Families, schools and holiday clubs want a small science kit that shows sunlight turning into motion and gives an empty drink can a second use. We need a solar-powered toy car with a soda can for its body, built at home by a child of eight or older with one small cross-head screwdriver.

We sell it online as a cheap product. It travels as a kit in a small parcel, and a lost small part or a drive that binds comes back as a return. Children will run it outdoors on dry days, push it along by hand, and leave it on hot windowsills. The sun may stand anywhere, whichever way the car is heading. There is no battery.

The maker is a general toy firm with moulding, printing, packing and assembly halls and a toolroom. It has regular suppliers of metalwork, wood, textiles, film, electronics and small motors.

| Target | Value |
|---|---|
| Yearly volume | 100,000 kits |
| Power | solar panel, 1 V, 0.13 W in full sun |
| Length / width over the wheels | at most 230 / 150 mm |
| Mass with can | at most 120 g |
| Speed, level smooth floor, full sun | at least 0.1 m/s |
| Ramp it starts on, full sun | 3° |
| Light it starts in, level | half of full sun |
| Sun it runs in, clear sky | 15° high to overhead, from any side |
| Clearance under the car | at least 10 mm |
| Hand leaning on the can | 10 N |
| Hardest push in home assembly | 60 N |
| Heat | 50 °C |
| Can | standard 330 ml: 66.2 mm across, 115.5 mm long, 52 mm rim bore |
| Safety | EN 71, age 8+ |

---

**What 0.13 W can do**

The panel gives 1 V and 0.13 A. A flat 300-size solar motor, 24.4 mm across, suits it: it starts near 0.5 V and takes about 0.09 A when stalled at 1 V. It should then give about 0.52 mN m stalled and 1,030 rpm free. Both are estimates to confirm on samples.

At the 120 g limit the car weighs 1.18 N, so a 3° ramp asks for 1.18 × sin 3° = 0.062 N at the tread, before rolling drag.

**Two gear stages, and no worm**

One stage of 10 teeth into 46, passing 90%, gives 0.52 × 4.6 × 0.9 = 2.2 mN m. On a 27 mm wheel radius that is 0.08 N, which leaves under 0.02 N for rolling drag. A single-start worm gives enough reduction, but with a lead angle near 6° it locks when driven backwards, and a child pushing the car would load its teeth.

I use two open stages. A 10-tooth pinion on the motor drives a 32-tooth crown wheel, whose own 8-tooth pinion drives 46 teeth on the rear axle. Both stages also turn when the wheels drive them, so the car can be pushed; the tooth load in a hard push is still to be worked out. The ratio is 3.2 × 5.75 = 18.4. At 80% efficiency the axle gets 0.52 × 18.4 × 0.8 ≈ 7.6 mN m, or 0.28 N at the tread. Free speed is 1,030 / 18.4 = 56 rpm, or 0.16 m/s; I expect about 0.14 m/s with drag.

The crown stage lets the motor stand upright with its shaft down. The flat motor then takes only 12.3 mm of height, and it sits 13.2 mm ahead of the driven axle, which puts weight on the driven wheels. All the gears are module 0.5 acetal, which runs on itself and on steel with little oil.

**The can as body**

A moulded tub round the can would be over 66 mm wide and hide the can. Instead the can lies on a spine 13 mm wide and 5 mm deep between the axles. With 10 N at the middle of the 150 mm wheelbase, the moment is 10 × 150 / 4 = 375 N mm. The ribbed section has a modulus of about 21 mm³, so the stress is 18 MPa, against some 40 MPa at which ABS yields.

The can's rim bears on the motor well, and a lip reaches 2.4 mm inside it. A 12 mm screw from below stands behind the seam, so the rim cannot leave the lip. At the front, a 16 mm screw reaches into the domed base. It touches the dome about 0.8 mm before its head seats, so lug and spine spring and hold the can tight. Both screws have flat ends, so that neither pierces the thin aluminium.

**Wheels and axles**

The screw head under the can's neck is the lowest point, 14.5 mm below the axles. With 10 mm of clearance the wheels need a radius of at least 24.5 mm; 27 mm leaves 12.5 mm. The 150 mm wheelbase puts the front wheels beside the can, 7.6 mm clear of it, and gives a length of 204 mm. The width over the rear caps is 131 mm.

The axles are 2 mm C45 wire in 2.2 mm bearings. If the whole 10 N lands over the rear axle, each wheel takes about 5.3 N at a lever of 16.5 mm: 87 N mm on 0.785 mm³ is 111 MPa, low for this steel.

**Aiming the panel**

A panel fixed flat on the can is the cheapest layout. With the sun 15° high it catches sin 15° = 0.26 of the light, or 0.034 A. The motor needs about 0.045 A to start (half of its stalled current, at half a volt), so the car would stand still.

So the panel rides on an arm plugged into the motor's cover. The plug swivels half a turn each way, and the wrist alone tilts 116° to either side, more than the 75° that a low sun needs. The 32 mm first link lifts the elbow over the can, whose top is at 86 mm, and the 52 mm second link lets the panel lie forward above it.

Clamp screws at each pivot would add loose parts for a child to lose. Instead a hollow peg springs a closed eye slightly oval and holds by friction. The arm reaches 99 mm from shoulder to T-bar, so a 15 g head, centred about 5 mm further out, loads the shoulder with 0.147 N × 104 mm = 15 mN m; the links add under 2. I aim for about 40 mN m of friction, with the eye's two lands cut steel-safe and tuned at the mould trial.

**More light without a larger panel**

Two hinged flaps carry mirror film 15.6 mm wide beside a 16.5 mm cell. Raised 60°, each intercepts 15.6 × cos 60° = 7.8 mm of extra sunlight, so together they add at most 95%, less what misses or is absorbed. The film is gummed, metallised PET, die-cut and stuck on at home.

**Making 100,000 kits**

At this volume every plastic piece but the mirror film is injection moulded, in ABS except for the gears. ABS is tough enough for snaps and keeps its shape well above 50 °C. The shapes follow the moulds:

- Chassis: walls mostly 1.4 mm. The axle bearings are slots that open alternately up and down, so only three side pins are needed, for the layshaft and the front screw.
- Arm pieces: parted on the arm's middle plane and slotted through, so that walls stay even and no slides are needed.
- Panel holder: a straight pull, with a window under each lip and hook.
- Axles and layshaft: wire, shaped, knurled and nickel plated.
- Lead tabs: 0.3 mm brass from a progressive die.

Motor, panel and 2.3 mm tapping screws are bought.

**One loop of wire**

Two 1.2 mm leads come with the motor and leave by a notch at the rear of the cover, which also keys the motor. They hang free beside the arm. Each ends in a crimped tab, which a screw presses onto the panel's pad through a folded spring leaf. There is no switch; shade stops the car.

**What the factory fits and what the child fits**

Small gears and pressed pins would cause returns, so the factory fits them. The axle gear is held in its pocket while the rear axle is pressed through, then the crown wheel while the layshaft follows. The gear's 15.4 mm hub reaches almost to the pocket's left wall, and its face stands about 1.3 mm from the hood's right wall, so the axle stays put in the parcel without wheels. The motor arrives with its pinion and tabs fitted.

The child drops in the motor, screws down the cover, pushes on the rear wheels, slides in the front axle, pushes on its wheels and fastens the can. Then mirrors, panel and tabs go into the holder, the arm is snapped together with the holder at its end, and the whole is plugged into the cover. That takes six screws and one screwdriver. Two screws free the motor and two more its leads, and the gear pocket is open below for oiling.

**Check against the brief**

| Target | Verdict |
|---|---|
| 100,000 a year | processes suit it; cost not worked out |
| 1 V, 0.13 W | met by the bought panel |
| 230 / 150 mm | met: 204 / 131 mm |
| 120 g | about 100 g estimated; to be weighed |
| 0.1 m/s | about 0.14 m/s estimated; to be tested |
| 3° ramp | 0.28 N against 0.062 N plus drag; grip of the hard treads to be tested |
| Half sun | 0.065 A against 0.045 A; to be tested |
| Sun 15° to overhead, any side | the panel can face it squarely, with 116° of wrist and a full turn of swivel; starting in low sun to be tested |
| 10 mm clearance | met: 12.5 mm |
| 10 N on the can | met by calculation: 18 MPa in the spine |
| 60 N push | wheels about 50 N estimated, arm pegs not yet worked out; to be tested |
| 50 °C | friction of the sprung joints to be tested warm and after long loading, as ABS creeps; if the shoulder nears 17 mN m, its eye must be made stiffer or tighter |
| 330 ml can | met, with about 3 mm of room to slip it over the lip |
| EN 71 | to be tested |

Some weak spots stay open. The arm's half-lap joints are the first thing to break under a hard side push; the load they bear must be calculated, and their rings thickened if it is too low. The swivel has no stop, so a child who keeps turning it winds up the leads, and no clip holds them at the panel. Before release the base joint and cover need a stop, and the panel holder a clip. The longer 355 ml can does not fit.

design.py (build123d, millimetres) builds the pieces and their assembly, and ends with product, the parts list, where each made piece names the folder of its shop programs. Its other words: bodies: what moves as one, the first standing still; joins: how the copies of a body hold; joints: a tree, each at 0 in the pose drawn; couples: gears, screws, belts and cables; rolls: how it runs on the floor; cables: drawn only; order: each copy with the way it comes from, and how far; show: about six seconds of the product at work; set: formed after fitting; along: threaded on before the wire is fixed; yearly: how many are made in a year; spec: the ratings, loads, sizes and flows of such a product; drives: what moves each axis; tools: tool points with their payload. Part 1 of 2:

FILE: design.py
"""Solar rover: a kit car with a drink can for a body and a solar panel on a hand-set arm."""
import functools
from math import acos, atan2, cos, degrees, hypot, pi, radians, sin, sqrt, tan

from build123d import *


# Mouldings
WALL = 1.4
RIB = 1.0
DRAFT = 1.0
FINE_DRAFT = 0.6  # bores, ribs and deep walls
LEAD_IN = 0.3
EDGE_R = 0.3
RUNNING_PLAY = 0.2
PRELOAD = 0.2  # a slit plug, jaw or hook is sprung by this much across what it grips

# Wheels and axles
WHEEL_D = 54
WHEELBASE = 150
AXLE_Z = WHEEL_D / 2
RIM_W, RIM_D, TREAD_W = 4.8, 51.6, 1.8
RIM_NOTCH, RIM_NOTCH_DEPTH = 2, 1.3  # hides the gate
DISH_D, DISH_DEPTH = 26, 2.2
CAP_D, CAP_TOP = 14.4, 8.8
SLEEVE_D, SLEEVE_END = 5.4, 15.4
WHEEL_BORE_END, WHEEL_GUIDE_L, WHEEL_GUIDE_D, WHEEL_MOUTH_D = 5.4, 11, 2.05, 2.4  # a stepped blind bore guides the axle
WHEEL_RIBS, WHEEL_RIB_W, WHEEL_RIB_L, WHEEL_GRIP = 3, 0.3, 2.8, 0.08  # ribs at its bottom crush on the knurl: a push of 50 N
AXLE_D, END_PLAY = 2, 0.4
BEARING_D = AXLE_D + RUNNING_PLAY
# Knurls are drawn plain, at the size over their crests. Those for the wheels lie on reduced ends, and pass freely through gear and bearings.
WHEEL_KNURL_D, WHEEL_KNURL_L = 1.9, 4
GEAR_KNURL_D, GEAR_KNURL_L, GEAR_BORE = 2.1, 6, 2.04  # the gear slides over the plain wire; only the crests bite

# Chassis: its origin is the middle of the rear axle
KEEL = -12  # underside of hood and spine
BLOCK_W, BLOCK_REAR, BLOCK_FRONT, BLOCK_LOW, BLOCK_TOP, BLOCK_R = 43, -6.2, 16.8, -1.4, 10.8, 1.5
HOOD_W, HOOD_R = 17.4, 13.9
SKIRT_FRONT, SKIRT_R = -1.5, 3
POCKET_W, POCKET_WALL = 20, 1.7
MOTOR_Y, SEAT_Z = 13.2, 12.5
WELL_D, WELL_BORE, WELL_TOP = 28, 24.6, 20.2  # takes a motor of the 300 size
FLOOR_SLOT_END, CROSS_SLOT_W = 23, 5.4
POST_X, POST_D, WEB_W = 17.75, 7, 4
POST_CORE_D = 3.8
LAY_Z, LAY_BOSS_D, LAY_GAP, CHEEK_REAR, CHEEK_LOW = -2.8, 4.2, 14.4, 9.5, -9.5
REAR_TIP, FRONT_TIP = 40.7, 27.3
BEAM_W, BEAM_LOW, BEAM_TOP, CHANNEL_W = 8, -2.7, 2.5, 5.4
GUSSET_TOP, GUSSET_FOOT = 6.8, 28.5
EAR_T, EAR_GAP, EAR_TOP, EAR_SILL = 1.5, 5.8, 9.2, -1.1
SHELL_PIN_D, SHELL_PIN_Z, SHELL_PIN_L = 2.4, 6, 4.9
SPINE_W, SPINE_TOP, SPINE_RIB, SPINE_RIBS = 13, -7, 1.4, (44, 93, 141)
LIP_W, LIP_ROOT, LIP_END, LIP_LOW, LIP_T, LIP_SLOPE = 4.8, 27.45, 29.6, 0.4, 1.8, 15  # its sloping underside takes rim bores from 51.7
NECK_SCREW_Y, NECK_BOSS_D, NECK_SEAT = 32.2, 4.8, -12.6  # seated, the screw stands behind the can's seam, 0.3 clear of the neck
WING_TOP, WING_KNEE, WING_RISE = 1.5, 13, 4.5
LUG_W, LUG_Z, LUG_RECESS = 8, 7.8, 0.8  # the long screw meets the dome before it seats in its recess, and springs lug and spine

# Motor cover
COVER_H, COVER_ROOF, COVER_EAR_FLOOR, COVER_PINCH = 5.8, 1.2, 1.2, 0.03  # the roof bears on the motor
SOCKET_D, SOCKET_H, SOCKET_BORE, SOCKET_DEPTH = 9.2, 5.5, 5.8, 5
WIRE_NOTCH_W, WIRE_NOTCH_H = 3.3, 3.5  # passes both leads, and keys the motor by their outlet

# Screws: 2.3 mm cross-head self-tappers with flat ends
SCREW_D, SCREW_PITCH, SCREW_HEAD_D, SCREW_HEAD_H, SCREW_TIP_D, SCREW_LEAD = 2.3, 0.8, 4.4, 1.9, 1.7, 0.6
SHORT_SCREW, MEDIUM_SCREW, LONG_SCREW = 6, 12, 16
PILOT_D, CLEAR_D, COUNTERBORE_D = 1.8, 2.6, 4.8

# Motor
MOTOR_D, MOTOR_L, MOTOR_CAP, MOTOR_BOSS_D, MOTOR_BOSS_H, MOTOR_TAIL_H = 24.4, 12.3, 2.5, 6, 1.2, 0.5
SHAFT_D, SHAFT_L = 2, 10.5
MOTOR_HOLES_R, MOTOR_HOLE_D = 8.5, 1.5
OUTLET_W, OUTLET_H, OUTLET_Z, OUTLET_END, OUTLET_PITCH = 3, 1.6, 10.2, 13.2, 1.3  # the leads are soldered and gripped inside the end cap

# Gears: 10 into 32, then 8 into 46 teeth, 18.4 to 1. Both contact ratios stay over 1.05 with all play taken up.
MODULE, PRESSURE_ANGLE, BACKLASH, SHIFT, ROOT_FILLET = 0.5, 20, 0.04, 0.4, 0.15
PINION_TEETH, CROWN_TEETH, LAY_TEETH, GEAR_TEETH = 10, 32, 8, 46
PINION_ROOT_R, PINION_TIP_R, PINION_L, PINION_GRIP = 2, 3.15, 5.5, 0.07  # the grip is over the crests of the shaft's knurl
CROWN_IN_R, CROWN_OUT_R, CROWN_TIP, CROWN_FACE, CROWN_T = 7.7, 8.7, 2.1, 3.3, 1.2
CROWN_TOOTH_IN, CROWN_TOOTH_OUT = (0.34, 0.88), (0.2, 1.3)  # thickness at tip and root
CROWN_HUB_D, LAY_ROOT_R, LAY_TIP_R, LAY_PINION_L = 4.2, 1.58, 2.65, 5.5
THRUST_PLAY, LAY_PLAY = 0.05, 0.25  # at the crown wheel's hub, which the teeth push against its boss, and at its pinion
LAYSHAFT_D, LAYSHAFT_L, LAY_HEAD_D, LAY_HEAD_H, LAY_POINT_D, LAY_POINT_L = 1.5, 23.4, 2.4, 0.6, 0.8, 1
LAY_HOLE_D, LAY_KNURL_D, LAY_KNURL_L, LAY_LEAD_IN = 1.57, 1.65, 3.5, 0.2  # the ridges of a straight knurl of 0.4 pitch bed into the boss
GEAR_ROOT_R, GEAR_TIP_R, GEAR_T, GEAR_X, GEAR_HUB_D, GEAR_SEAT_L = 10.6, 11.85, 1.8, 5.8, 4.8, 7
GEAR_HUB_BORE = 2.6  # past its seat the hub runs on to the pocket's left wall, and keeps the teeth off the motor pinion with the wheels on or off

# Arm
SHORT_L, LONG_L, TOP_L = 32, 52, 15  # between pivots
RING_D, RING_W, RING_NOTCH_W, RING_NOTCH_DEPTH = 8.4, 5.2, 3.6, 1.1
PEG_D, PEG_L, PEG_SEAT_L, PEG_HOLE_D, BOSS_BORE = 5, 4.5, 2.9, 1.8, 5.8
EYE_GRIP, EYE_LAND_W, PEG_CORE_D, PEG_CORE_END = 0.1, 1.8, 3.2, -3.5
BEAD_D, BEAD_L = 5.1, 0.3  # a low bead behind the peg's tapered tip clicks over the lands, and strips from the mould
BAR_D, BAR_START, BAR_END_R = 7, 4.5, 2.8
SLOT_W, SLOT_START = 3.8, 6.2
PLUG_END, PLUG_SLIT, PLUG_BAND, PLUG_PLAY = 11, 2.6, 1.6, 0.1  # two springy legs grip by a band at their tips
HEEL_W, HEEL_H, HEEL_R = 6.8, 4, 0.25  # ties the base joint's ring to its plug
STEM_D, STEM_SLOT_W = 6.2, 3
T_BAR_D, T_BAR_L, T_SLOT_W = 4.4, 18, 1.5

# Panel holder: its origin is the middle of the tray's floor
TRAY_W, TRAY_L, TRAY_TOP, TRAY_WALL = 25, 53, 4.4, 1.3
TRAY_LIP_L, TRAY_LIP_T, TRAY_LIP_REACH, TRAY_LIPS = 6, 1.8, 2, (-10.5, 9.5)
PANEL_PLAY = 0.2  # at each edge and underneath; the terminal screws lift the panel against the lips
TONGUE_W, TONGUE_L, TONGUE_SLIT, LATCH_H = 10, 13.5, 1.2, 0.8
CLIP_Y, CLIP_Z, JAW_T, JAW_L, JAW_Y, JAW_WRAP, JAW_END = 2, -4.6, 1.1, 3.8, 5.6, 32, 2.6
TERMINAL_BOSS_X, TERMINAL_BOSS_Y, TERMINAL_BOSS_D, TERMINAL_RECESS = 7.6, -21.2, 7, 0.4
TAB_SLOT_W, TAB_POCKET_END, TAB_POCKET_DEPTH = 4.4, -14.85, 1.9
HINGE_X, HINGE_Z, HINGE_D, HINGE_Y, HINGE_SHIFT = 13.75, 1.6, 2.2, 17, -2.5
BRACKET_L, HOOK_L, HOOK_T, HOOK_WRAP, HOOK_TOP = 8.2, 4.4, 1.0, 55, 2.1
HOOK_WINDOW_L, LEDGE_END = 8, 2.5  # each hook stands on a bar of the ledge, which twists and bends with it

# Mirrors
FLAP_L, FLAP_IN, FLAP_OUT, FLAP_FACE, FLAP_T, FLAP_R = 51, 2.6, 23, -1.7, 1.3, 1.2
FLAP_LUG_END = 5.6
MIRROR_DOWN, MIRROR_UP = -10, 108
MIRROR_L, MIRROR_W, MIRROR_T, MIRROR_R, MIRROR_MARGIN = 46.5, 15.6, 0.15, 0.5, 1.7

# Solar panel and lead tabs
PANEL_W, PANEL_L, PANEL_T, PANEL_EDGE_R = 22, 50, 3, 1.2
CELL_W, CELL_L, CELL_T, FINGERS, FINGER_W, FINGER_PITCH = 16.5, 43, 0.3, 7, 0.25, 2.2
PAD_W, PAD_T = 5, 0.1
# The tab's paddle is folded back into a spring leaf. The seated screw closes the leaf, so that the thicker fold cannot be pulled past its end.
TAB_T, PADDLE_W, PADDLE_L = 0.3, 3.6, 6.5
FOLD_R, FOLD_FLAT, LEAF_L, LEAF_ARM, LEAF_CLOSED = 0.35, 0.5, 5.6, 4.7, 6  # the seated screw closes the leaf by half of its travel
TAB_NECK_L, CRIMP_L, CRIMP_R, CRIMP_SEAM = 0.6, 1.8, 0.1, 0.02  # closed to 0.127 mm2 on the lead's 0.15 mm2 of copper
WRAP_GAP, WRAP_L, WRAP_D = 0.7, 1.2, 1.1  # a second pair of wings is closed on the insulation
WIRE_D = 1.2
RED_LOOP = [(11, -12, 52), (40, -4, 56), (54, 7, 69), (39, 9, 87), (4, -14, 99)]
BLACK_LOOP = [(13, -8, 53), (47, 10, 57), (61, 20, 69), (54, 15, 85), (17, -12, 104)]

# Standard 330 ml drink can with a 202 end: its origin is the middle of the rim
CAN_D, CAN_L, CAN_WALL = 66.2, 115.5, 0.2
CAN_NECK_D, CAN_NECK_L, CAN_SHOULDER_L = 52.8, 6, 17.2
CAN_HEEL, CAN_FOOT_D, CAN_DOME_D, CAN_DOME_DEPTH, CAN_DOME_R = 5, 47.3, 44, 10.2, 36
SEAM_D, SEAM_BORE, SEAM_L = 55, 52, 2.7
LID_T, LID_D, LID_Z, LID_GROOVE_Z = 0.25, 47, 3.3, 5.6
LID_DISH, LID_DISH_TOP, LID_DISH_LOW = 0.5, (14.5, 7), (-8.5, 12.5)  # depth; centre and radius of each end
MOUTH_Y, MOUTH_W, MOUTH_H = -11.5, 21, 14.5
RIVET_D, PULL_W, PULL_NOSE, PULL_TAIL, PULL_T = 3.6, 14, -7, 15, 0.9
PULL_EYE_Y, PULL_EYE_W, PULL_EYE_H, PULL_ISLAND_D = 9.6, 10, 6.4, 10.4
CAN_Y = 27.15  # the rim bears on the well, under the lip

SWIVEL, SHOULDER, ELBOW, WRIST, ROLL, RIGHT_MIRROR, LEFT_MIRROR = 9, 62, -108, 84, -13, 38, 18

REAR_WHEEL_X = REAR_TIP + END_PLAY + SLEEVE_END
FRONT_WHEEL_X = FRONT_TIP + END_PLAY + SLEEVE_END
REAR_AXLE_L = 2 * (REAR_WHEEL_X + WHEEL_BORE_END)
FRONT_AXLE_L = 2 * (FRONT_WHEEL_X + WHEEL_BORE_END)
SHOULDER_Z = AXLE_Z + WELL_TOP + COVER_H + SOCKET_H - SOCKET_DEPTH + PLUG_END
CAN_Z = AXLE_Z + SPINE_TOP + CAN_D / 2
TRAY_END = -TRAY_L / 2 + TRAY_WALL
TRAY_SIDE = TRAY_W / 2 - TRAY_WALL
PANEL_Y = TRAY_END + PANEL_PLAY + PANEL_L / 2
TRAY_LIP_Z = (PANEL_PLAY + PANEL_T, PANEL_PLAY + PANEL_T + TRAY_LIP_T)
JAW_R, HOOK_R = (T_BAR_D - PRELOAD) / 2, (HINGE_D - PRELOAD) / 2
CHEEK_X = POCKET_W / 2 + POCKET_WALL
GEAR_SEAT_X = GEAR_X - GEAR_SEAT_L / 2
GEAR_HUB_L = GEAR_X + POCKET_W / 2 - END_PLAY
TAB_NECK_W = 2 * (CRIMP_R + TAB_T) + CRIMP_SEAM
CRIMP_Y = (-PADDLE_L - TAB_NECK_L, -PADDLE_L - TAB_NECK_L - CRIMP_L)
WRAP_Y = (CRIMP_Y[1] - WRAP_GAP, CRIMP_Y[1] - WRAP_GAP - WRAP_L)
FOLD_Y = TERMINAL_BOSS_Y + SCREW_TIP_D / 2 + LEAF_ARM
LEAF_Z = FOLD_FLAT + (FOLD_R + TAB_T) * (1 + 1 / cos(radians(LEAF_CLOSED))) - LEAF_ARM * tan(radians(LEAF_CLOSED))
TERMINAL_SEAT = PANEL_PLAY - LEAF_Z - SHORT_SCREW
LUG_FACE = BRACKET_L / 2 + RUNNING_PLAY + WALL
HINGES = [HINGE_SHIFT - HINGE_Y, HINGE_SHIFT + HINGE_Y]
SIDES = (-1, 1)
LOW = (Align.CENTER, Align.CENTER, Align.MIN)


def lean(height, angle=DRAFT):
    """How far a drafted wall leans in over a height."""
    return abs(height) * tan(radians(angle))


def block(x, y, z, r=0, angle=DRAFT):
    """A drafted block. It spans x and y at z[0] and narrows toward z[1]; r rounds its upright corners."""
    with BuildPart() as part:
        with BuildSketch(Plane((sum(x) / 2, sum(y) / 2, z[0]), x_dir=(1, 0, 0), z_dir=(0, 0, z[1] - z[0]))):
            if r:
                RectangleRounded(abs(x[1] - x[0]), abs(y[1] - y[0]), r)
            else:
                Rectangle(abs(x[1] - x[0]), abs(y[1] - y[0]))
        extrude(amount=abs(z[1] - z[0]))
        draft(part.faces().filter_by(lambda f: abs(f.normal_at().Z) < 0.5), Plane((0, 0, z[0]), z_dir=(0, 0, z[1] - z[0])), angle)
    return part.part


def post(d, z, at=(0, 0), angle=DRAFT):
    """A drafted round post, d across at z[0] and narrowing toward z[1]."""
    with BuildPart() as part:
        with Locations(Plane((*at, z[0]), x_dir=(1, 0, 0), z_dir=(0, 0, z[1] - z[0]))):
            Cone(d / 2, d / 2 - lean(z[1] - z[0], angle), abs(z[1] - z[0]), align=LOW)
    return part.part


def lead_in(d, z, way, at=(0, 0), size=LEAD_IN):
    """The chamfer at the mouth of a hole that opens toward way (1 up, -1 down)."""
    return post(d + 2 * size, (z, z - way * 1.5 * size), at, 45)


def rod(d, start, end):
    with BuildPart() as part:
        with Locations(Plane(start, z_dir=Vector(end) - Vector(start))):
            Cylinder(d / 2, (Vector(end) - Vector(start)).length, align=LOW)
    return part.part


def slab(points, y):
    """An outline of (x, z) points, extruded over the span y."""
    with BuildPart() as part:
        with BuildSketch(Plane.XZ.offset(-y[0])):
            Polygon(*points, align=None)
        extrude(amount=y[1] - y[0], dir=(0, 1, 0))
    return part.part


def arch(w, low, top, x, y=0, angle=FINE_DRAFT):
    """A drafted, round-topped section w wide, extruded over the span x."""
    spring, foot = top - w / 2, w / 2 + lean(top - w / 2 - low, angle)
    with BuildPart() as part:
        with BuildSketch(Plane.YZ.offset(min(x))):
            with BuildLine():
                Polyline((y - w / 2, spring), (y - foot, low), (y + foot, low), (y + w / 2, spring))
                ThreePointArc((y + w / 2, spring), (y, top), (y - w / 2, spring))
            make_face()
        extrude(amount=abs(x[1] - x[0]), dir=(1, 0, 0))
    return part.part


def across(width, centre=0):
    return centre - width / 2, centre + width / 2


def flip(span, side):
    return tuple(side * v for v in span)


# ---------------------------------------------------------------- chassis


def hood_shape(radius, width, front, low):
    """The gear hood, or the room in it: round about the rear axle."""
    with BuildPart() as part:
        with BuildSketch(Plane.YZ):
            with BuildLine():
                Polyline((-radius, 0), (-radius - lean(low), low), (front, low), (front, radius), (0, radius))
                RadiusArc((0, radius), (-radius, 0), -radius)
            make_face()
        extrude(amount=width, both=True)
        add(block(across(width), (-2 * radius, front), (low, 2 * radius), angle=FINE_DRAFT), mode=Mode.INTERSECT)
    return part.part


def ears(tip):
    """Front outline of the two ears at an axle's tip, from the outside in."""
    slope = lean(EAR_TOP - BEAM_LOW, FINE_DRAFT)
    outer, inner = tip - EAR_T, tip - EAR_T - EAR_GAP
    return [(tip, BEAM_LOW), (tip - slope, EAR_TOP + 1), (outer + slope, EAR_TOP + 1), (outer, EAR_SILL),
            (inner, EAR_SILL), (inner - slope, EAR_TOP + 1), (inner - EAR_T + slope, EAR_TOP + 1)]


def inner_ear(tip):
    return tip - 2 * EAR_T - EAR_GAP


def axle_beam(outline, tip, root, y):
    """The right half of an axle beam: a channel with a saddle under the axle, and two ears."""
    ear = inner_ear(tip)
    with BuildPart() as beam:
        add(slab(outline, across(2 * BEAM_W, y)))
        add(arch(BEAM_W, KEEL, EAR_TOP, (0, tip + 1), y), mode=Mode.INTERSECT)
        add(block((root, ear + 0.1), across(CHANNEL_W, y), (EAR_TOP + 1, BLOCK_LOW), angle=FINE_DRAFT), mode=Mode.SUBTRACT)
        add(block((ear - 4, ear - 2), across(CHANNEL_W + 1, y), (BLOCK_LOW - 0.5, 0)))  # saddle
        add(rod(BEARING_D, (ear - 5, y, 0), (ear - 1, y, 0)), mode=Mode.SUBTRACT)
    return beam.part


def lip_window():
    """The window in the spine under the can's lip; its roof is the lip's sloping underside."""
    with BuildPart() as window:
        add(block(across(LIP_W + 1.4), (LIP_ROOT - 0.5, LIP_END + 0.4), (KEEL - 1, LIP_LOW + LIP_T), 0.5, FINE_DRAFT))
        split(bisect_by=Plane((0, LIP_ROOT, LIP_LOW)).rotated((LIP_SLOPE, 0, 0)), keep=Keep.BOTTOM)
    return window.part


@functools.cache
def chassis_rooms():
    """The hollows that open downward."""
    low, roof, half = KEEL - 1, BLOCK_TOP - WALL, POCKET_W / 2
    with BuildPart() as front_room:
        add(post(WELL_D - 2 * WALL - 0.2, (low, SEAT_Z - WALL), (0, MOTOR_Y), FINE_DRAFT))
        add(block(across(2 * WELL_D), (BLOCK_FRONT + WALL + 0.2, 3 * WELL_D), (low, SEAT_Z), angle=FINE_DRAFT), mode=Mode.INTERSECT)
    rooms = [block(across(POCKET_W + 0.4), (BLOCK_REAR + WALL, BLOCK_FRONT + 3), (low, roof), angle=FINE_DRAFT), front_room.part,
             hood_shape(SEAT_Z, HOOD_W - 2 * WALL, FLOOR_SLOT_END, low),
             arch(BEARING_D, BEAM_LOW - 1, BEARING_D / 2, across(BLOCK_W + 1)),
             arch(BEARING_D, low, BEARING_D / 2, across(LUG_W + 1), WHEELBASE),
             block(across(LUG_W - 2 * WALL), across(CHANNEL_W, WHEELBASE), (low, LUG_Z - 3), angle=FINE_DRAFT),
             block(across(SPINE_W - 2 * WALL), across(CHANNEL_W + 0.2, WHEELBASE), (low, BLOCK_LOW - WALL)),
             lip_window()]
    for side in SIDES:
        rooms.append(post(POST_CORE_D, (roof - 1, WELL_TOP - SHORT_SCREW), (side * POST_X, MOTOR_Y)))
        rooms.append(block(flip((half + POCKET_WALL, BLOCK_W / 2 - WALL), side), (BLOCK_REAR + WALL, BLOCK_FRONT - WALL), (BLOCK_LOW, roof), 1.5))
        rooms.append(block(flip((SPINE_W / 2 + 0.3, inner_ear(FRONT_TIP) - 1.5), side), across(CHANNEL_W + 0.2, WHEELBASE), (low, BLOCK_LOW - WALL)))
        for tip, y in ((REAR_TIP, 0), (FRONT_TIP, WHEELBASE)):
            rooms.append(arch(BEARING_D, low, BEARING_D / 2, flip((inner_ear(tip) - 0.6, tip + 0.6), side), y))
            rooms.append(block(flip((tip - EAR_T - SHELL_PIN_L - 0.5, tip - EAR_T + 0.4), side), across(SHELL_PIN_D + 1.2, y), (low, SHELL_PIN_Z), angle=FINE_DRAFT))
    return rooms


def neck_boss():
    return post(NECK_BOSS_D, (SPINE_TOP, NECK_SEAT), (0, NECK_SCREW_Y))


@functools.cache
def spine_cells():
    """The cells between the ribs under the spine."""
    ends = [LIP_ROOT + 1, *SPINE_RIBS, WHEELBASE - BEAM_W / 2]
    with BuildPart() as cells:
        for start, end in zip(ends, ends[1:]):
            add(block(across(SPINE_W - 2 * WALL), (start + SPINE_RIB / 2, end - SPINE_RIB / 2), (KEEL, SPINE_TOP - WALL), 0.4))
        add(block(across(SPINE_RIB - 0.2), (NECK_SCREW_Y, SPINE_RIBS[-1]), (SPINE_TOP, KEEL)), mode=Mode.SUBTRACT)
        add(neck_boss(), mode=Mode.SUBTRACT)
    return cells.part


def cross_slot():
    """Opens the well's floor over the layshaft's bosses."""
    return block(across(POCKET_W + 0.8), across(CROSS_SLOT_W, MOTOR_Y), (SEAT_Z, LAY_Z), angle=FINE_DRAFT)


def layshaft_hole(side):
    with BuildPart() as hole:
        add(rod(LAY_HOLE_D, (side * LAY_GAP / 2, MOTOR_Y, LAY_Z), (side * (CHEEK_X + 0.5), MOTOR_Y, LAY_Z)))
        with Locations(Plane((side * CHEEK_X, MOTOR_Y, LAY_Z), z_dir=(side, 0, 0))):
            add(lead_in(LAY_HOLE_D, 0, 1, size=LAY_LEAD_IN))
    return hole.part


def lug_hole():
    with BuildPart() as hole:
        add(rod(PILOT_D, (0, WHEELBASE - BEAM_W / 2 - 0.2, LUG_Z), (0, WHEELBASE + BEAM_W, LUG_Z)))
        add(rod(COUNTERBORE_D, (0, WHEELBASE + BEAM_W / 2 - LUG_RECESS, LUG_Z), (0, WHEELBASE + BEAM_W, LUG_Z)))
    return hole.part


@functools.cache
def make_chassis():
    half, cheek = BLOCK_W / 2, CHEEK_X
    with BuildPart() as gear_block:
        add(block((-half, half), (BLOCK_REAR, MOTOR_Y + BLOCK_R), (BLOCK_LOW, BLOCK_TOP), BLOCK_R))
        fillet(gear_block.faces().sort_by(Axis.Z)[-1].edges(), 0.4)
    with BuildPart() as hood:
        add(hood_shape(HOOD_R, HOOD_W, MOTOR_Y, KEEL))
        fillet(hood.edges().filter_by(lambda e: abs(e.center().X) > 1 and e.center().Z > KEEL + 1 and e.center().Y < MOTOR_Y - 1), 0.5)
        add(block(across(2 * HOOD_W), (BLOCK_REAR + 1, 3 * MOTOR_Y), (KEEL, BLOCK_TOP - 1)), mode=Mode.SUBTRACT)
    with BuildPart() as well:
        add(post(WELL_D + 2 * lean(WELL_TOP - KEEL, FINE_DRAFT), (KEEL, WELL_TOP), (0, MOTOR_Y), FINE_DRAFT))
        add(block(across(2 * WELL_D), (-WELL_D, BLOCK_FRONT + 0.3), (KEEL, BLOCK_LOW)), mode=Mode.SUBTRACT)
    with BuildPart() as skirt:
        add(block(across(2 * cheek - 0.2), (BLOCK_REAR + 0.02, SKIRT_FRONT), (BLOCK_LOW, KEEL), angle=FINE_DRAFT))
        fillet(skirt.edges().group_by(Axis.Z)[0].sort_by(Axis.Y)[-1], SKIRT_R)
    with BuildPart() as spine:
        add(block(across(SPINE_W), (MOTOR_Y + WELL_BORE / 2 - 2, WHEELBASE - CHANNEL_W / 2), (KEEL, SPINE_TOP)))
        fillet(spine.edges().filter_by(Axis.Y).group_by(Axis.Z)[-1], 0.8)
    rear_ear, front_ear = inner_ear(REAR_TIP), inner_ear(FRONT_TIP)
    outrigger = axle_beam([(half - 0.5, BEAM_LOW), *ears(REAR_TIP), (rear_ear, BEAM_TOP), (GUSSET_FOOT, BEAM_TOP), (half - 0.5, GUSSET_TOP)], REAR_TIP, half - 1, 0)
    wing = axle_beam([(0, KEEL), (SPINE_W / 2 + 0.1, KEEL), (SPINE_W / 2 + 0.2, SPINE_TOP), *ears(FRONT_TIP), (front_ear, WING_RISE), (WING_KNEE, WING_TOP), (0, WING_TOP)],
                     FRONT_TIP, LUG_W / 2 - 0.5, WHEELBASE)
    with BuildPart() as lug:
        with Locations(Location((0, WHEELBASE, 0), (0, 0, 90))):
            add(arch(LUG_W, BLOCK_LOW - 1, LUG_Z + LUG_W / 2, across(2 * BEAM_W)))
        add(block(across(2 * LUG_W), across(BEAM_W + 0.1, WHEELBASE), (BLOCK_LOW - 1, 2 * LUG_Z), angle=FINE_DRAFT), mode=Mode.INTERSECT)

    with BuildPart() as chassis:
        add([gear_block.part, hood.part, well.part, skirt.part, spine.part, lug.part, neck_boss()])
        add(block((-POST_X, POST_X), (MOTOR_Y - 1, BLOCK_FRONT), (BLOCK_LOW, BLOCK_TOP)))
        add(block((-POST_X, POST_X), across(WEB_W, MOTOR_Y), (BLOCK_TOP, WELL_TOP)))
        add(block(across(2 * cheek), (CHEEK_REAR, BLOCK_FRONT + 1), (BLOCK_LOW, CHEEK_LOW), angle=FINE_DRAFT))
        add(block(across(LIP_W), (LIP_ROOT - 1, LIP_END), (LIP_LOW, LIP_LOW + LIP_T), 0.6))  # reaches inside the can's rim
        for side in SIDES:
            add(post(POST_D + 2 * lean(WELL_TOP - BLOCK_LOW), (BLOCK_LOW, WELL_TOP), (side * POST_X, MOTOR_Y)))
        fillet(chassis.faces().sort_by(Axis.Z)[-1].edges(), EDGE_R)  # the seam under the cover
        add([outrigger, wing])
        mirror([outrigger, wing], Plane.YZ)
        for room in (*chassis_rooms(), spine_cells(), cross_slot()):
            add(room, mode=Mode.SUBTRACT)
        add(post(WELL_BORE + 2 * lean(WELL_TOP - SEAT_Z, FINE_DRAFT), (WELL_TOP, SEAT_Z), (0, MOTOR_Y), FINE_DRAFT), mode=Mode.SUBTRACT)
        add(lead_in(WELL_BORE + 0.1, WELL_TOP, 1, (0, MOTOR_Y)), mode=Mode.SUBTRACT)
        for side in SIDES:
            add(rod(LAY_BOSS_D, (side * LAY_GAP / 2, MOTOR_Y, LAY_Z), (side * (cheek - 0.8), MOTOR_Y, LAY_Z)))
            add(layshaft_hole(side), mode=Mode.SUBTRACT)
            add(rod(PILOT_D, (side * POST_X, MOTOR_Y, 0), (side * POST_X, MOTOR_Y, WELL_TOP)), mode=Mode.SUBTRACT)
            add(lead_in(PILOT_D, WELL_TOP, 1, (side * POST_X, MOTOR_Y)), mode=Mode.SUBTRACT)
            for tip, y in ((REAR_TIP, 0), (FRONT_TIP, WHEELBASE)):
                add(rod(SHELL_PIN_D, (side * (tip - EAR_T / 2), y, SHELL_PIN_Z), (side * (tip - EAR_T - SHELL_PIN_L), y, SHELL_PIN_Z)))
        with Locations(Plane((-LAY_GAP / 2, MOTOR_Y, LAY_Z), z_dir=(1, 0, 0))):  # catches the layshaft's point
            add(lead_in(LAY_HOLE_D, 0, 1, size=LAY_LEAD_IN), mode=Mode.SUBTRACT)
        add(rod(PILOT_D, (0, NECK_SCREW_Y, NECK_SEAT), (0, NECK_SCREW_Y, SPINE_TOP)), mode=Mode.SUBTRACT)
        add(lead_in(PILOT_D, NECK_SEAT, -1, (0, NECK_SCREW_Y)), mode=Mode.SUBTRACT)
        add(lug_hole(), mode=Mode.SUBTRACT)
    return chassis.part


def cover_room():
    return post(WELL_BORE + 0.1, (0, COVER_H - COVER_ROOF - COVER_PINCH))


def wire_notch():
    """Flared at its mouth, so that it finds the motor's outlet."""
    mouth, top = WIRE_NOTCH_W / 2 + lean(WIRE_NOTCH_H), WIRE_NOTCH_W / 2
    half = [(mouth + LEAD_IN, 0), (mouth, 2 * LEAD_IN), (top, WIRE_NOTCH_H)]
    return slab([*half, *((-x, z) for x, z in half[::-1])], (-WELL_D / 2 - 0.5, -WELL_BORE / 2 + 1))


def make_motor_cover():
    top = COVER_H + SOCKET_H
    with BuildPart() as cover:
        add(post(WELL_D + 0.2, (0, COVER_H)))
        for side in SIDES:
            add(post(POST_D + 0.3, (0, COVER_H), (side * POST_X, 0)))
        fillet(cover.edges().group_by(Axis.Z)[-1], EDGE_R)
        add(block((-POST_X, POST_X), across(WEB_W + 0.2), (0, COVER_H)))
        add(post(SOCKET_D, (COVER_H, top)))
        fillet(cover.edges(Select.LAST).filter_by(GeomType.CIRCLE), EDGE_R)
        add([cover_room(), wire_notch(), lead_in(WELL_BORE + 0.1, 0, -1)], mode=Mode.SUBTRACT)
        add(post(MOTOR_BOSS_D + 0.4, (0, COVER_H - COVER_ROOF + MOTOR_TAIL_H + 0.1)), mode=Mode.SUBTRACT)  # room for the motor's rear bush
        with Locations((0, 0, top)):
            Hole(SOCKET_BORE / 2, SOCKET_DEPTH)
        add(lead_in(SOCKET_BORE, top, 1), mode=Mode.SUBTRACT)
        for side in SIDES:
            add(post(COUNTERBORE_D + 0.1, (COVER_H, COVER_EAR_FLOOR), (side * POST_X, 0)), mode=Mode.SUBTRACT)
            with Locations((side * POST_X, 0, 0)):
                Hole(CLEAR_D / 2)
    return cover.part


# ---------------------------------------------------------------- wheels, axles and gears


def make_wheel():
    face, tread, rim = RIM_W / 2, TREAD_W / 2, RIM_D / 2
    dish, dish_r, cap_r, sleeve_r = face - DISH_DEPTH, DISH_D / 2, CAP_D / 2, SLEEVE_D / 2
    back, roof = dish - WALL, CAP_TOP - WALL
    rounded = [(cap_r - 0.15, CAP_TOP), (dish_r, face), (rim, face), (WHEEL_D / 2 - 0.02, tread), (WHEEL_D / 2 - 0.02, -tread),
               (rim, -face), (rim - WALL - 0.1, -face), (dish_r + WALL, back), (cap_r, dish), (dish_r - 0.1, dish)]
    with BuildPart() as wheel:
        with BuildSketch(Plane.XZ) as section:
            Polygon((0, CAP_TOP), (cap_r - 0.15, CAP_TOP), (cap_r, dish), (dish_r - 0.1, dish), (dish_r, face), (rim, face), (rim + 0.05, tread),
                    (WHEEL_D / 2 - 0.02, tread), (WHEEL_D / 2, 0), (WHEEL_D / 2 - 0.02, -tread), (rim + 0.05, -tread), (rim, -face), (rim - WALL - 0.1, -face),
                    (rim - WALL - 0.2, face - WALL), (dish_r + WALL + 0.1, face - WALL), (dish_r + WALL, back), (cap_r - WALL, back),
                    (cap_r - WALL - 0.15, roof), (sleeve_r + lean(roof + SLEEVE_END, FINE_DRAFT), roof), (sleeve_r, -SLEEVE_END), (0, -SLEEVE_END), align=None)
            fillet(section.vertices().filter_by(lambda v: any(hypot(v.X - r, v.Y - z) < 0.01 for r, z in rounded)), 0.5)
        revolve(axis=Axis.Z)
        with PolarLocations(0, 2, angular_range=180):
            add(block(across(CAP_D - WALL), across(RIB + 0.1), (roof + 0.5, back), angle=FINE_DRAFT))
        add(block((rim - 2 * WALL, rim + 0.5), across(RIM_NOTCH), (-face, RIM_NOTCH_DEPTH - face), angle=10), mode=Mode.SUBTRACT)
        add(rod(WHEEL_GUIDE_D, (0, 0, -SLEEVE_END), (0, 0, WHEEL_BORE_END)), mode=Mode.SUBTRACT)
        add(post(WHEEL_MOUTH_D, (-SLEEVE_END, WHEEL_BORE_END - WHEEL_GUIDE_L), angle=DRAFT), mode=Mode.SUBTRACT)
        add(lead_in(WHEEL_MOUTH_D, -SLEEVE_END, -1), mode=Mode.SUBTRACT)
        crest, foot, start = (WHEEL_KNURL_D - WHEEL_GRIP) / 2, WHEEL_GUIDE_D / 2 + 0.1, WHEEL_BORE_END - WHEEL_RIB_L
        with PolarLocations(0, WHEEL_RIBS):
            add(slab([(crest - 0.05, WHEEL_BORE_END), (crest - 0.05, start), (foot, start - 2 * LEAD_IN), (foot, WHEEL_BORE_END)], across(WHEEL_RIB_W)))
        add(rod(2 * crest, (0, 0, 0), (0, 0, WHEEL_BORE_END)), mode=Mode.SUBTRACT)
    return wheel.part


def axle_profile(length, gear_at=None):
    """(r, z) along an axle: a reduced knurl at each end, and a raised one about gear_at."""
    end, wire, knurl = length / 2, AXLE_D / 2, WHEEL_KNURL_D / 2
    tip = [(wire, end - WHEEL_KNURL_L - LEAD_IN), (knurl, end - WHEEL_KNURL_L), (knurl, end - LEAD_IN), (knurl - LEAD_IN, end), (0, end)]
    seat = []
    if gear_at is not None:
        start, stop = across(GEAR_KNURL_L, gear_at)
        seat = [(wire, start - LEAD_IN), (GEAR_KNURL_D / 2, start), (GEAR_KNURL_D / 2, stop), (wire, stop + LEAD_IN)]
    return [*((r, -z) for r, z in tip[::-1]), *seat, *tip]


def layshaft_profile():
    """(r, z) along a pointed pin; its head stops the press, and the knurl under the head grips the right-hand boss."""
    wire, knurl, head, tip = LAYSHAFT_D / 2, LAY_KNURL_D / 2, LAY_HEAD_D / 2, CHEEK_X - LAYSHAFT_L
    return [(0, tip), (LAY_POINT_D / 2, tip), (wire, tip + LAY_POINT_L), (wire, CHEEK_X - LAY_KNURL_L - LEAD_IN), (knurl, CHEEK_X - LAY_KNURL_L),
            (knurl, CHEEK_X - LAY_LEAD_IN / 2), (knurl + LAY_LEAD_IN / 2, CHEEK_X), (head, CHEEK_X), (head, CHEEK_X + LAY_HEAD_H - 0.2), (head - 0.2, CHEEK_X + LAY_HEAD_H), (0, CHEEK_X + LAY_HEAD_H)]


def wire_shaft(profile):
    with BuildPart() as shaft:
        with BuildSketch(Plane.XZ):
            Polygon(*profile, align=None)
        revolve(axis=Axis.Z)
    return shaft.part


def make_rear_axle():
    return wire_shaft(axle_profile(REAR_AXLE_L, GEAR_SEAT_X))


def make_front_axle():
    return wire_shaft(axle_profile(FRONT_AXLE_L))


def make_layshaft():
    return wire_shaft(layshaft_profile())


def spur_outline(teeth, shift, root_r, tip_r):
    """Involute teeth, the first one on +X."""
    pitch_r, angle = MODULE * teeth / 2, radians(PRESSURE_ANGLE)
    base_r = pitch_r * cos(angle)
    thick, start_r = MODULE * (pi / 2 + 2 * shift * tan(angle)) - BACKLASH, max(base_r, root_r)

    def flank(r, side, at=None):
        pressure = acos(min(1, base_r / r))
        turn = side * (thick / 2 / pitch_r + tan(angle) - angle - tan(pressure) + pressure)
        return (at or r) * cos(turn), (at or r) * sin(turn)

    with BuildSketch() as tooth:
        with BuildLine():
            for side in SIDES:
                ThreePointArc(flank(start_r, side), flank((start_r + tip_r) / 2, side), flank(tip_r, side))
            Line(flank(tip_r, -1), flank(tip_r, 1))
            Polyline(flank(start_r, -1), flank(start_r, -1, root_r - 0.2), flank(start_r, 1, root_r - 0.2), flank(start_r, 1))
        make_face()
    with BuildSketch() as outline:
        Circle(root_r)
        with PolarLocations(0, teeth):
            add(tooth.sketch)
        fillet(outline.vertices().filter_by(lambda v: hypot(v.X, v.Y) < root_r + 0.01), ROOT_FILLET)
    return outline.sketch


def make_motor_pinion():
    with BuildPart() as pinion:
        extrude(spur_outline(PINION_TEETH, SHIFT, PINION_ROOT_R, PINION_TIP_R), PINION_L)
        Hole((SHAFT_D - PINION_GRIP) / 2)
        add(post(SHAFT_D + 0.3, (PINION_L, PINION_L - LEAD_IN), angle=45), mode=Mode.SUBTRACT)
    return pinion.part


def make_crown_wheel():
    """Crown wheel and second pinion in one. The motor's axis crosses it at z = 0."""
    hub, end, bore = THRUST_PLAY - LAY_GAP / 2, LAY_GAP / 2 - LAY_PLAY, LAYSHAFT_D + RUNNING_PLAY
    with BuildPart() as tooth:
        for r, (tip, root) in ((CROWN_IN_R, CROWN_TOOTH_IN), (CROWN_OUT_R, CROWN_TOOTH_OUT)):
            with BuildSketch(Plane.YZ.offset(r)):
                Polygon((-root / 2, -CROWN_FACE), (root / 2, -CROWN_FACE), (tip / 2, -CROWN_TIP), (-tip / 2, -CROWN_TIP), align=None)
        loft(ruled=True)
    with BuildPart() as crown:
        add(post(2 * CROWN_OUT_R + 0.2, (-CROWN_FACE - CROWN_T, -CROWN_FACE)))
        with PolarLocations(0, CROWN_TEETH, start_angle=180 / CROWN_TEETH):
            add(tooth.part)
        add(post(CROWN_HUB_D, (-CROWN_FACE - CROWN_T, hub)))
        add(post(2 * LAY_TIP_R + 0.2, (-CROWN_FACE, end - LAY_PINION_L)))
        with BuildSketch(Plane.XY.offset(end - LAY_PINION_L)):
            add(spur_outline(LAY_TEETH, SHIFT, LAY_ROOT_R, LAY_TIP_R))
        extrude(amount=LAY_PINION_L)
        Hole(bore / 2)
        add([lead_in(bore, end, 1, size=LAY_LEAD_IN), lead_in(bore, hub, -1, size=LAY_LEAD_IN)], mode=Mode.SUBTRACT)
    return crown.part


def make_axle_gear():
    with BuildPart() as gear:
        extrude(spur_outline(GEAR_TEETH, -SHIFT, GEAR_ROOT_R, GEAR_TIP_R), -GEAR_T)
        add(post(GEAR_HUB_D, (-GEAR_T, -GEAR_HUB_L), angle=FINE_DRAFT))
        Hole(GEAR_BORE / 2)
        add([lead_in(GEAR_BORE, 0, 1), post(GEAR_HUB_BORE, (-GEAR_HUB_L, -GEAR_SEAT_L), angle=FINE_DRAFT)], mode=Mode.SUBTRACT)
    return gear.part


# ---------------------------------------------------------------- arm: pivots along Z, bars along X


def pivot_ring(floor):
    """Half of a lap joint, on the +Z side of the arm's middle plane, with two notches in its outer face."""
    with BuildPart() as ring:
        add(post(RING_D, (0, RING_W)))
        fillet(ring.faces().sort_by(Axis.Z)[-1].edges(), 0.25)
        add(block(across(RING_NOTCH_W), across(2 * RING_D), (RING_W, RING_W - RING_NOTCH_DEPTH), angle=5), mode=Mode.SUBTRACT)
        add(post(BOSS_BORE, (RING_W, floor)), mode=Mode.SUBTRACT)
    return ring.part


def pivot_eye():
    with BuildPart() as eye:
        add(pivot_ring(0))
        add(block(across(EYE_LAND_W), across(RING_D - WALL), (0, PEG_SEAT_L)))
        with BuildSketch():
            Ellipse(BOSS_BORE / 2 - 0.1, (PEG_D - EYE_GRIP) / 2)
        extrude(amount=PEG_SEAT_L, mode=Mode.SUBTRACT)
        add(post(BOSS_BORE + 0.1, (0, 3 * LEAD_IN), angle=35), mode=Mode.SUBTRACT)
    return eye.part


def pivot_boss():
    """The hollow boss whose peg is pushed into the previous link's eye."""
    seat, bead = PEG_D / 2, BEAD_D / 2
    crest = -PEG_SEAT_L - (bead - seat)
    with BuildPart() as boss:
        with BuildSketch(Plane.XZ):
            Polygon((0, 0), (0, -PEG_L), (seat - LEAD_IN / 2, -PEG_L), (bead, crest - BEAD_L), (bead, crest), (seat, -PEG_SEAT_L), (seat, 0), align=None)
        revolve(axis=Axis.Z)
        add(pivot_ring(WALL))
        add(post(PEG_CORE_D, (WALL, PEG_CORE_END), angle=FINE_DRAFT), mode=Mode.SUBTRACT)
        Hole(PEG_HOLE_D / 2)
    return boss.part


def neck(d, x):
    """The half of a round bar that runs on into its ring."""
    with BuildPart() as part:
        add(rod(d, (x[0], 0, 0), (x[1], 0, 0)))
        split(bisect_by=Plane.XY)
    return part.part


def ring_room(x=0):
    """Keeps a neck or heel out of its ring's bore."""
    return rod(RING_D - WALL, (x, 0, 0), (x, 0, RING_W))


def through_slot(width, start, end):
    """A slot along the pivots' direction, drafted from the middle plane both ways."""
    with BuildPart() as slot:
        with BuildSketch():
            with Locations((Vector(start) + Vector(end)) / 2):
                SlotOverall((Vector(end) - Vector(start)).length, width, rotation=degrees(atan2(end[1] - start[1], end[0] - start[0])))
        extrude(amount=BAR_D / 2 + 0.1)
        draft(slot.faces().filter_by(lambda f: abs(f.normal_at().Z) < 0.5), Plane.XY, -DRAFT)
        mirror(about=Plane.XY)
    return slot.part


def link(length):
    with BuildPart() as part:
        add(rod(BAR_D, (BAR_START, 0, 0), (length - BAR_START, 0, 0)))
        fillet(part.edges().filter_by(GeomType.CIRCLE), BAR_END_R)
        split(bisect_by=Plane.XY, keep=Keep.BOTTOM)
        add(neck(BAR_D, (0, length)))
        add([ring_room(), ring_room(length)], mode=Mode.SUBTRACT)
        for start, end in ((SLOT_START, (length - WALL) / 2), ((length + WALL) / 2, length - SLOT_START)):
            add(through_slot(SLOT_W, (start, 0), (end, 0)), mode=Mode.SUBTRACT)
        add(pivot_boss())
        with Locations((length, 0, 0)):
            add(pivot_eye())
    return part.part


def make_short_link():
    return link(SHORT_L)


def make_long_link():
    return link(LONG_L)


def make_base_joint():
    with BuildPart() as band:
        add(rod(SOCKET_BORE, (PLUG_END - PLUG_BAND, PRELOAD / 2, 0), (PLUG_END, PRELOAD / 2, 0)))
        chamfer(band.edges().filter_by(GeomType.CIRCLE), LEAD_IN)
        split(bisect_by=Plane.XZ, keep=Keep.BOTTOM)
        mirror(about=Plane.XZ)
    with BuildPart() as heel:
        add(block((0, PLUG_END - SOCKET_DEPTH - RUNNING_PLAY), across(HEEL_W), (0, HEEL_H), WALL))
        fillet(heel.faces().sort_by(Axis.Z)[-1].edges(), 1)
        add(ring_room(), mode=Mode.SUBTRACT)
    with BuildPart() as base:
        add(rod(SOCKET_BORE - PLUG_PLAY, (BAR_START, 0, 0), (PLUG_END - PLUG_BAND / 2, 0, 0)))
        add([band.part, heel.part])
        fillet(base.edges().filter_by(Axis.Y).filter_by(lambda e: (e.center() - Vector(BAR_START, 0, 0)).length < 0.01), HEEL_R)
        add(pivot_eye())
        add(through_slot(PLUG_SLIT, (PLUG_END - SOCKET_DEPTH, 0), (PLUG_END + PLUG_SLIT, 0)), mode=Mode.SUBTRACT)
    return base.part

def make_top_joint():
    with BuildPart() as t_bar:
        add(rod(T_BAR_D, (TOP_L, -T_BAR_L / 2, 0), (TOP_L, T_BAR_L / 2, 0)))
        chamfer(t_bar.edges().filter_by(GeomType.CIRCLE), LEAD_IN)
    with BuildPart() as top:
        add(rod(STEM_D, (BAR_START, 0, 0), (TOP_L - 0.8, 0, 0)))
        fillet(top.edges().filter_by(GeomType.CIRCLE), BAR_END_R - 0.3)
        add([neck(STEM_D, (0, TOP_L / 2)), t_bar.part])
        add(ring_room(), mode=Mode.SUBTRACT)
        add(through_slot(STEM_SLOT_W, (SLOT_START, 0), (TOP_L - T_BAR_D / 2 - 0.6, 0)), mode=Mode.SUBTRACT)
        for side in SIDES:
            add(through_slot(T_SLOT_W, (TOP_L, side * WALL), (TOP_L, side * (T_BAR_L / 2 - WALL))), mode=Mode.SUBTRACT)
        add(pivot_boss())
    return top.part


# ---------------------------------------------------------------- panel holder and mirrors


@functools.cache
def lip_windows():
    """A window in the floor under each lip that holds the panel down."""
    z, reach = (-WALL, TRAY_LIP_Z[0]), TRAY_LIP_REACH + 0.3
    windows = [block(across(TRAY_LIP_L + 0.6), (TRAY_END - 0.2, TRAY_END + reach), z)]
    return windows + [block(flip((TRAY_SIDE - reach, TRAY_SIDE + 0.2), side), across(TRAY_LIP_L + 0.6, y), z) for side in SIDES for y in TRAY_LIPS]


def tab_slot(side):
    return block(across(TAB_SLOT_W, side * TERMINAL_BOSS_X), (-TRAY_L / 2 - 0.5, TRAY_END + 0.3), (-WALL, 2 * PANEL_PLAY))


def tab_pocket(side, start=TRAY_END):
    """Room for a tab under the panel: through the floor, and into the top of the terminal's boss."""
    return block(across(TAB_SLOT_W - 0.2, side * TERMINAL_BOSS_X), (start, TAB_POCKET_END), (0, -TAB_POCKET_DEPTH))


def jaw_window(y):
    """The window between a pair of jaws; it ends at their lips."""
    with BuildPart() as window:
        add(block(across(2 * JAW_R + 2 * lean(CLIP_Z)), across(JAW_L + 0.6, y), (0, CLIP_Z)))
        add(rod(2 * JAW_R, (0, y - JAW_L / 2 - 0.2, CLIP_Z), (0, y + JAW_L / 2 + 0.2, CLIP_Z)))
    return window.part


def hook_window(side, y):
    return block(flip((TRAY_W / 2, HINGE_X + HOOK_R + 0.05), side), across(HOOK_WINDOW_L, y), (-WALL, RIB - WALL))


def hinge_bracket():
    """Two saddles on the right wall and a hook on its ledge, centred on y = 0."""
    r = HOOK_R
    inside, outside, top = HINGE_X + r, HINGE_X + r + HOOK_T, HINGE_Z + HOOK_TOP
    barb = (HINGE_X + r * cos(radians(HOOK_WRAP)), HINGE_Z + r * sin(radians(HOOK_WRAP)))
    with BuildPart() as bracket:
        for side in SIDES:
            add(block((TRAY_W / 2 - 0.5, HINGE_X), flip((BRACKET_L / 2 - RIB, BRACKET_L / 2), side), (-WALL, HINGE_Z)))
        add(rod(HINGE_D, (HINGE_X, -BRACKET_L, HINGE_Z), (HINGE_X, BRACKET_L, HINGE_Z)), mode=Mode.SUBTRACT)
        with BuildSketch(Plane.XZ):
            with BuildLine():
                Polyline(barb, (barb[0], barb[1] + 0.25), (outside - 0.6, top), (outside - 0.05, top), (outside, -WALL), (inside + 0.05, -WALL), (inside, HINGE_Z))
                RadiusArc((inside, HINGE_Z), barb, -r)
            make_face()
        extrude(amount=HOOK_L / 2, both=True)
    return bracket.part


def make_panel_holder():
    r, end = JAW_R, TRAY_L / 2
    lip = (r * cos(radians(JAW_WRAP)), CLIP_Z - r * sin(radians(JAW_WRAP)))
    with BuildPart() as holder:
        add(block(across(TRAY_W), across(TRAY_L), (-WALL, TRAY_TOP)))
        fillet(holder.edges().filter_by(lambda e: e.length < 2 * TRAY_TOP and e.center().Y < 0), 0.8)
        # a ledge along each side carries the mirror's hooks
        reach = HOOK_WINDOW_L / 2 + LEDGE_END
        add(block(across(2 * (HINGE_X + HOOK_R + HOOK_T + 0.03)), (HINGES[0] - reach, HINGES[1] + reach), (-WALL, RIB - WALL), 0.5))
        add([hook_window(side, y) for side in SIDES for y in HINGES], mode=Mode.SUBTRACT)
        for fore, y in zip((1, -1), HINGES):  # stops against the flaps' inner lugs
            add(block(across(2 * HINGE_X + HINGE_D / 2), across(RIB, y + fore * (LUG_FACE + RUNNING_PLAY + RIB / 2)), (-WALL, HINGE_Z + HINGE_D / 4)))
        add(block(across(2 * TRAY_SIDE + 0.15), (TRAY_END - 0.08, end + 2), (TRAY_TOP, 0)), mode=Mode.SUBTRACT)
        add(lip_windows(), mode=Mode.SUBTRACT)
        add(block(across(TRAY_LIP_L), (TRAY_END - 1.1, TRAY_END + TRAY_LIP_REACH), TRAY_LIP_Z, 0.4, 8))
        for side in SIDES:
            for y in TRAY_LIPS:
                add(block(flip((TRAY_SIDE - TRAY_LIP_REACH, TRAY_SIDE + 1.1), side), across(TRAY_LIP_L, y), TRAY_LIP_Z, 0.4, 8))
            add(block(across(TONGUE_SLIT, side * (TONGUE_W + TONGUE_SLIT) / 2), (end - TONGUE_L, end + 1), (0, -WALL)), mode=Mode.SUBTRACT)
        # latch on the tongue, behind the panel
        stop = PANEL_Y + PANEL_L / 2 + PANEL_PLAY
        with BuildSketch(Plane.YZ):
            Polygon((stop, 0), (end - 0.05, 0), (stop + 0.3, LATCH_H), (stop + 0.02, LATCH_H), align=None)
        extrude(amount=TONGUE_W / 2 - 0.1, both=True)
        # saddles and end stops for the T-bar
        for fore in SIDES:
            add(block(across(T_BAR_D - 0.4), (CLIP_Y + fore * (JAW_Y + JAW_L / 2 + 0.4), CLIP_Y + fore * (T_BAR_L / 2 + 0.5)), (-WALL, CLIP_Z + T_BAR_D / 4)))
            add(block(across(WALL), across(WALL, CLIP_Y + fore * (T_BAR_L + RUNNING_PLAY + WALL) / 2), (-WALL, CLIP_Z - T_BAR_D / 4)))
        add(rod(T_BAR_D, (0, CLIP_Y - (T_BAR_L + RUNNING_PLAY) / 2, CLIP_Z), (0, CLIP_Y + (T_BAR_L + RUNNING_PLAY) / 2, CLIP_Z)), mode=Mode.SUBTRACT)
        # jaws
        for fore in SIDES:
            y = CLIP_Y + fore * JAW_Y
            with BuildPart(mode=Mode.PRIVATE) as jaws:
                outline = [(r + JAW_T + 0.15, -WALL), (r + JAW_T, lip[1]), (r + 0.7, CLIP_Z - JAW_END), (r + 0.2, CLIP_Z - JAW_END), (lip[0], lip[1] - 0.3), (lip[0], -WALL)]
                add([slab([(side * x, z) for x, z in outline], across(2 * JAW_L, y)) for side in SIDES])
                add(block(across(TRAY_W), across(JAW_L, y), (-WALL, 2 * CLIP_Z)), mode=Mode.INTERSECT)
            add(jaws.part)
            add(jaw_window(y), mode=Mode.SUBTRACT)
        # screw terminals
        for side in SIDES:
            at = (side * TERMINAL_BOSS_X, TERMINAL_BOSS_Y)
            add(post(TERMINAL_BOSS_D, (-WALL, TERMINAL_SEAT - TERMINAL_RECESS), at))
            add(tab_slot(side), mode=Mode.SUBTRACT)
            add(tab_pocket(side), mode=Mode.SUBTRACT)
            add(rod(PILOT_D, (*at, 0), (*at, TERMINAL_SEAT)), mode=Mode.SUBTRACT)
            add(post(COUNTERBORE_D, (TERMINAL_SEAT - TERMINAL_RECESS, TERMINAL_SEAT), at), mode=Mode.SUBTRACT)
            add(lead_in(PILOT_D, TERMINAL_SEAT, -1, at), mode=Mode.SUBTRACT)
        with Locations(*[Location((0, y, 0), (0, 0, turn)) for y in HINGES for turn in (0, 180)]):
            add(hinge_bracket())
    return holder.part


def make_mirror_flap():
    """The hinge lies on the Y axis; the mirror faces +Z."""
    r, back = HINGE_D / 2, FLAP_FACE - FLAP_T
    with BuildPart() as flap:
        add(block((FLAP_IN, FLAP_OUT), across(FLAP_L), (back, FLAP_FACE), FLAP_R))
        for y in (-HINGE_Y, HINGE_Y):
            for side in SIDES:
                with BuildSketch(Plane.XZ.offset(-y - side * (LUG_FACE - WALL / 2))):
                    Polygon((0, -r * 0.95), (FLAP_IN + 0.1, FLAP_FACE), (FLAP_LUG_END, FLAP_FACE), (FLAP_IN, r * 0.5), (0, r * 0.95), align=None)
                    Circle(r)
                extrude(amount=WALL / 2, both=True)
            add(rod(HINGE_D, (0, y - BRACKET_L / 2 - 0.2, 0), (0, y + BRACKET_L / 2 + 0.2, 0)))
    return flap.part


def make_mirror_sticker():
    with BuildPart() as sticker:
        with BuildSketch():
            RectangleRounded(MIRROR_W, MIRROR_L, MIRROR_R)
        extrude(amount=MIRROR_T)
    return sticker.part


def tab_strip():
    """Paddle, leaf and the spine under the wings. The paddle's contact face is z = 0, and the centres of the fold's two bends lie over y = 0."""
    outer = FOLD_R + TAB_T
    upper = outer + FOLD_FLAT
    with BuildPart() as strip:
        with BuildSketch(Plane.YZ):
            with Locations((0, outer + FOLD_FLAT / 2)):
                SlotCenterToCenter(FOLD_FLAT, 2 * outer, rotation=90)
                SlotCenterToCenter(FOLD_FLAT, 2 * FOLD_R, rotation=90, mode=Mode.SUBTRACT)
            Polygon((0, 0), (0, upper), (-2 * outer * sin(radians(LEAF_CLOSED)), upper + 2 * outer * cos(radians(LEAF_CLOSED))), (-2 * outer, upper), (-2 * outer, 0), align=None, mode=Mode.SUBTRACT)
            Rectangle(PADDLE_L, TAB_T, align=(Align.MAX, Align.MIN))
            with Locations(Pos(0, upper) * Rot(0, 0, LEAF_CLOSED) * Pos(0, FOLD_R)):
                Rectangle(LEAF_L, TAB_T, align=(Align.MAX, Align.MIN))
        extrude(amount=PADDLE_W / 2, both=True)
        with Locations((0, -PADDLE_L, 0)):
            Box(TAB_NECK_W, -PADDLE_L - WRAP_Y[1], TAB_T, align=(Align.CENTER, Align.MAX, Align.MIN))
    return strip.part


def make_lead_tab():
    """As crimped: one pair of wings is rolled into the copper, and one is closed round the insulation."""
    half = TAB_NECK_W / 2
    with BuildPart() as tab:
        add(tab_strip())
        for side in SIDES:
            with BuildSketch(Plane.XZ.offset(-CRIMP_Y[0])):
                with Locations((side * half, CRIMP_R + TAB_T)):
                    Circle(CRIMP_R + TAB_T)
                    Circle(CRIMP_R, mode=Mode.SUBTRACT)
                with Locations((0, CRIMP_R + TAB_T)):
                    Rectangle(TAB_NECK_W, CRIMP_R + TAB_T, align=(Align.CENTER, Align.MAX), mode=Mode.SUBTRACT)
            extrude(amount=CRIMP_L)
        with BuildSketch(Plane.XZ.offset(-WRAP_Y[0])):
            with Locations((0, WRAP_D / 2 + TAB_T)):
                Circle(WRAP_D / 2 + TAB_T)
                Circle(WRAP_D / 2, mode=Mode.SUBTRACT)
                Rectangle(CRIMP_SEAM, WRAP_D + TAB_T, align=(Align.CENTER, Align.MIN), mode=Mode.SUBTRACT)
        extrude(amount=WRAP_L)
    return tab.part


# ---------------------------------------------------------------- bought


def make_motor():
    """Flat solar motor of the 300 size; its front lies on z = 0 and the shaft points up."""
    with BuildPart() as motor:
        add(rod(MOTOR_D, (0, 0, 0), (0, 0, MOTOR_CAP - MOTOR_L)))
        fillet(motor.faces().sort_by(Axis.Z)[-1].edges(), 0.6)
        add(rod(MOTOR_D - 0.6, (0, 0, -1), (0, 0, -MOTOR_L)))  # end cap
        add(rod(MOTOR_BOSS_D, (0, 0, MOTOR_BOSS_H), (0, 0, -MOTOR_L - MOTOR_TAIL_H)))  # the two bushes
        add(rod(SHAFT_D + 0.04, (0, 0, MOTOR_BOSS_H), (0, 0, -MOTOR_L)), mode=Mode.SUBTRACT)
        with PolarLocations(MOTOR_HOLES_R, 6):
            Hole(MOTOR_HOLE_D / 2, 1.5)
        with Locations((0, -OUTLET_END, -OUTLET_Z)):
            Box(OUTLET_W, 2, OUTLET_H, align=(Align.CENTER, Align.MIN, Align.CENTER))  # outlet of the two leads
    return motor.part


def make_motor_shaft():
    """Its end is sold finely knurled for the pinion, with the crests at the shaft's size; the ridges are left off"""
    with BuildPart() as shaft:
        add(rod(SHAFT_D, (0, 0, 0.1 - MOTOR_L), (0, 0, SHAFT_L)))
        chamfer(shaft.edges().group_by(Axis.Z)[-1], 0.2)
    return shaft.part


def make_panel_conductors():
    with BuildPart() as conductors:
        with BuildSketch(Plane.XY.offset(PANEL_T)):
            with GridLocations(FINGER_PITCH, 0, FINGERS, 1):
                Rectangle(FINGER_W, CELL_L - 1)
        extrude(amount=-CELL_T / 2)
        with Locations(*[(side * TERMINAL_BOSS_X, TERMINAL_BOSS_Y - PANEL_Y, 0) for side in SIDES]):
            Box(PAD_W, PAD_W, PAD_T, align=LOW)  # plus on the left, minus on the right
    return conductors.part


def make_panel_cells():
    with BuildPart() as cells:
        with Locations((0, 0, PANEL_T - CELL_T)):
            Box(CELL_W, CELL_L, CELL_T, align=LOW)
        add(make_panel_conductors(), mode=Mode.SUBTRACT)
    return cells.part


def make_solar_panel():
    with BuildPart() as panel:
        with BuildSketch():
            RectangleRounded(PANEL_W, PANEL_L, PANEL_EDGE_R + 0.3)
        extrude(amount=PANEL_T)
        fillet(panel.faces().sort_by(Axis.Z)[-1].edges(), PANEL_EDGE_R)
        with Locations((0, 0, PANEL_T - CELL_T)):
            Box(CELL_W, CELL_L, CELL_T, align=LOW, mode=Mode.SUBTRACT)
        add(make_panel_conductors(), mode=Mode.SUBTRACT)
    return panel.part
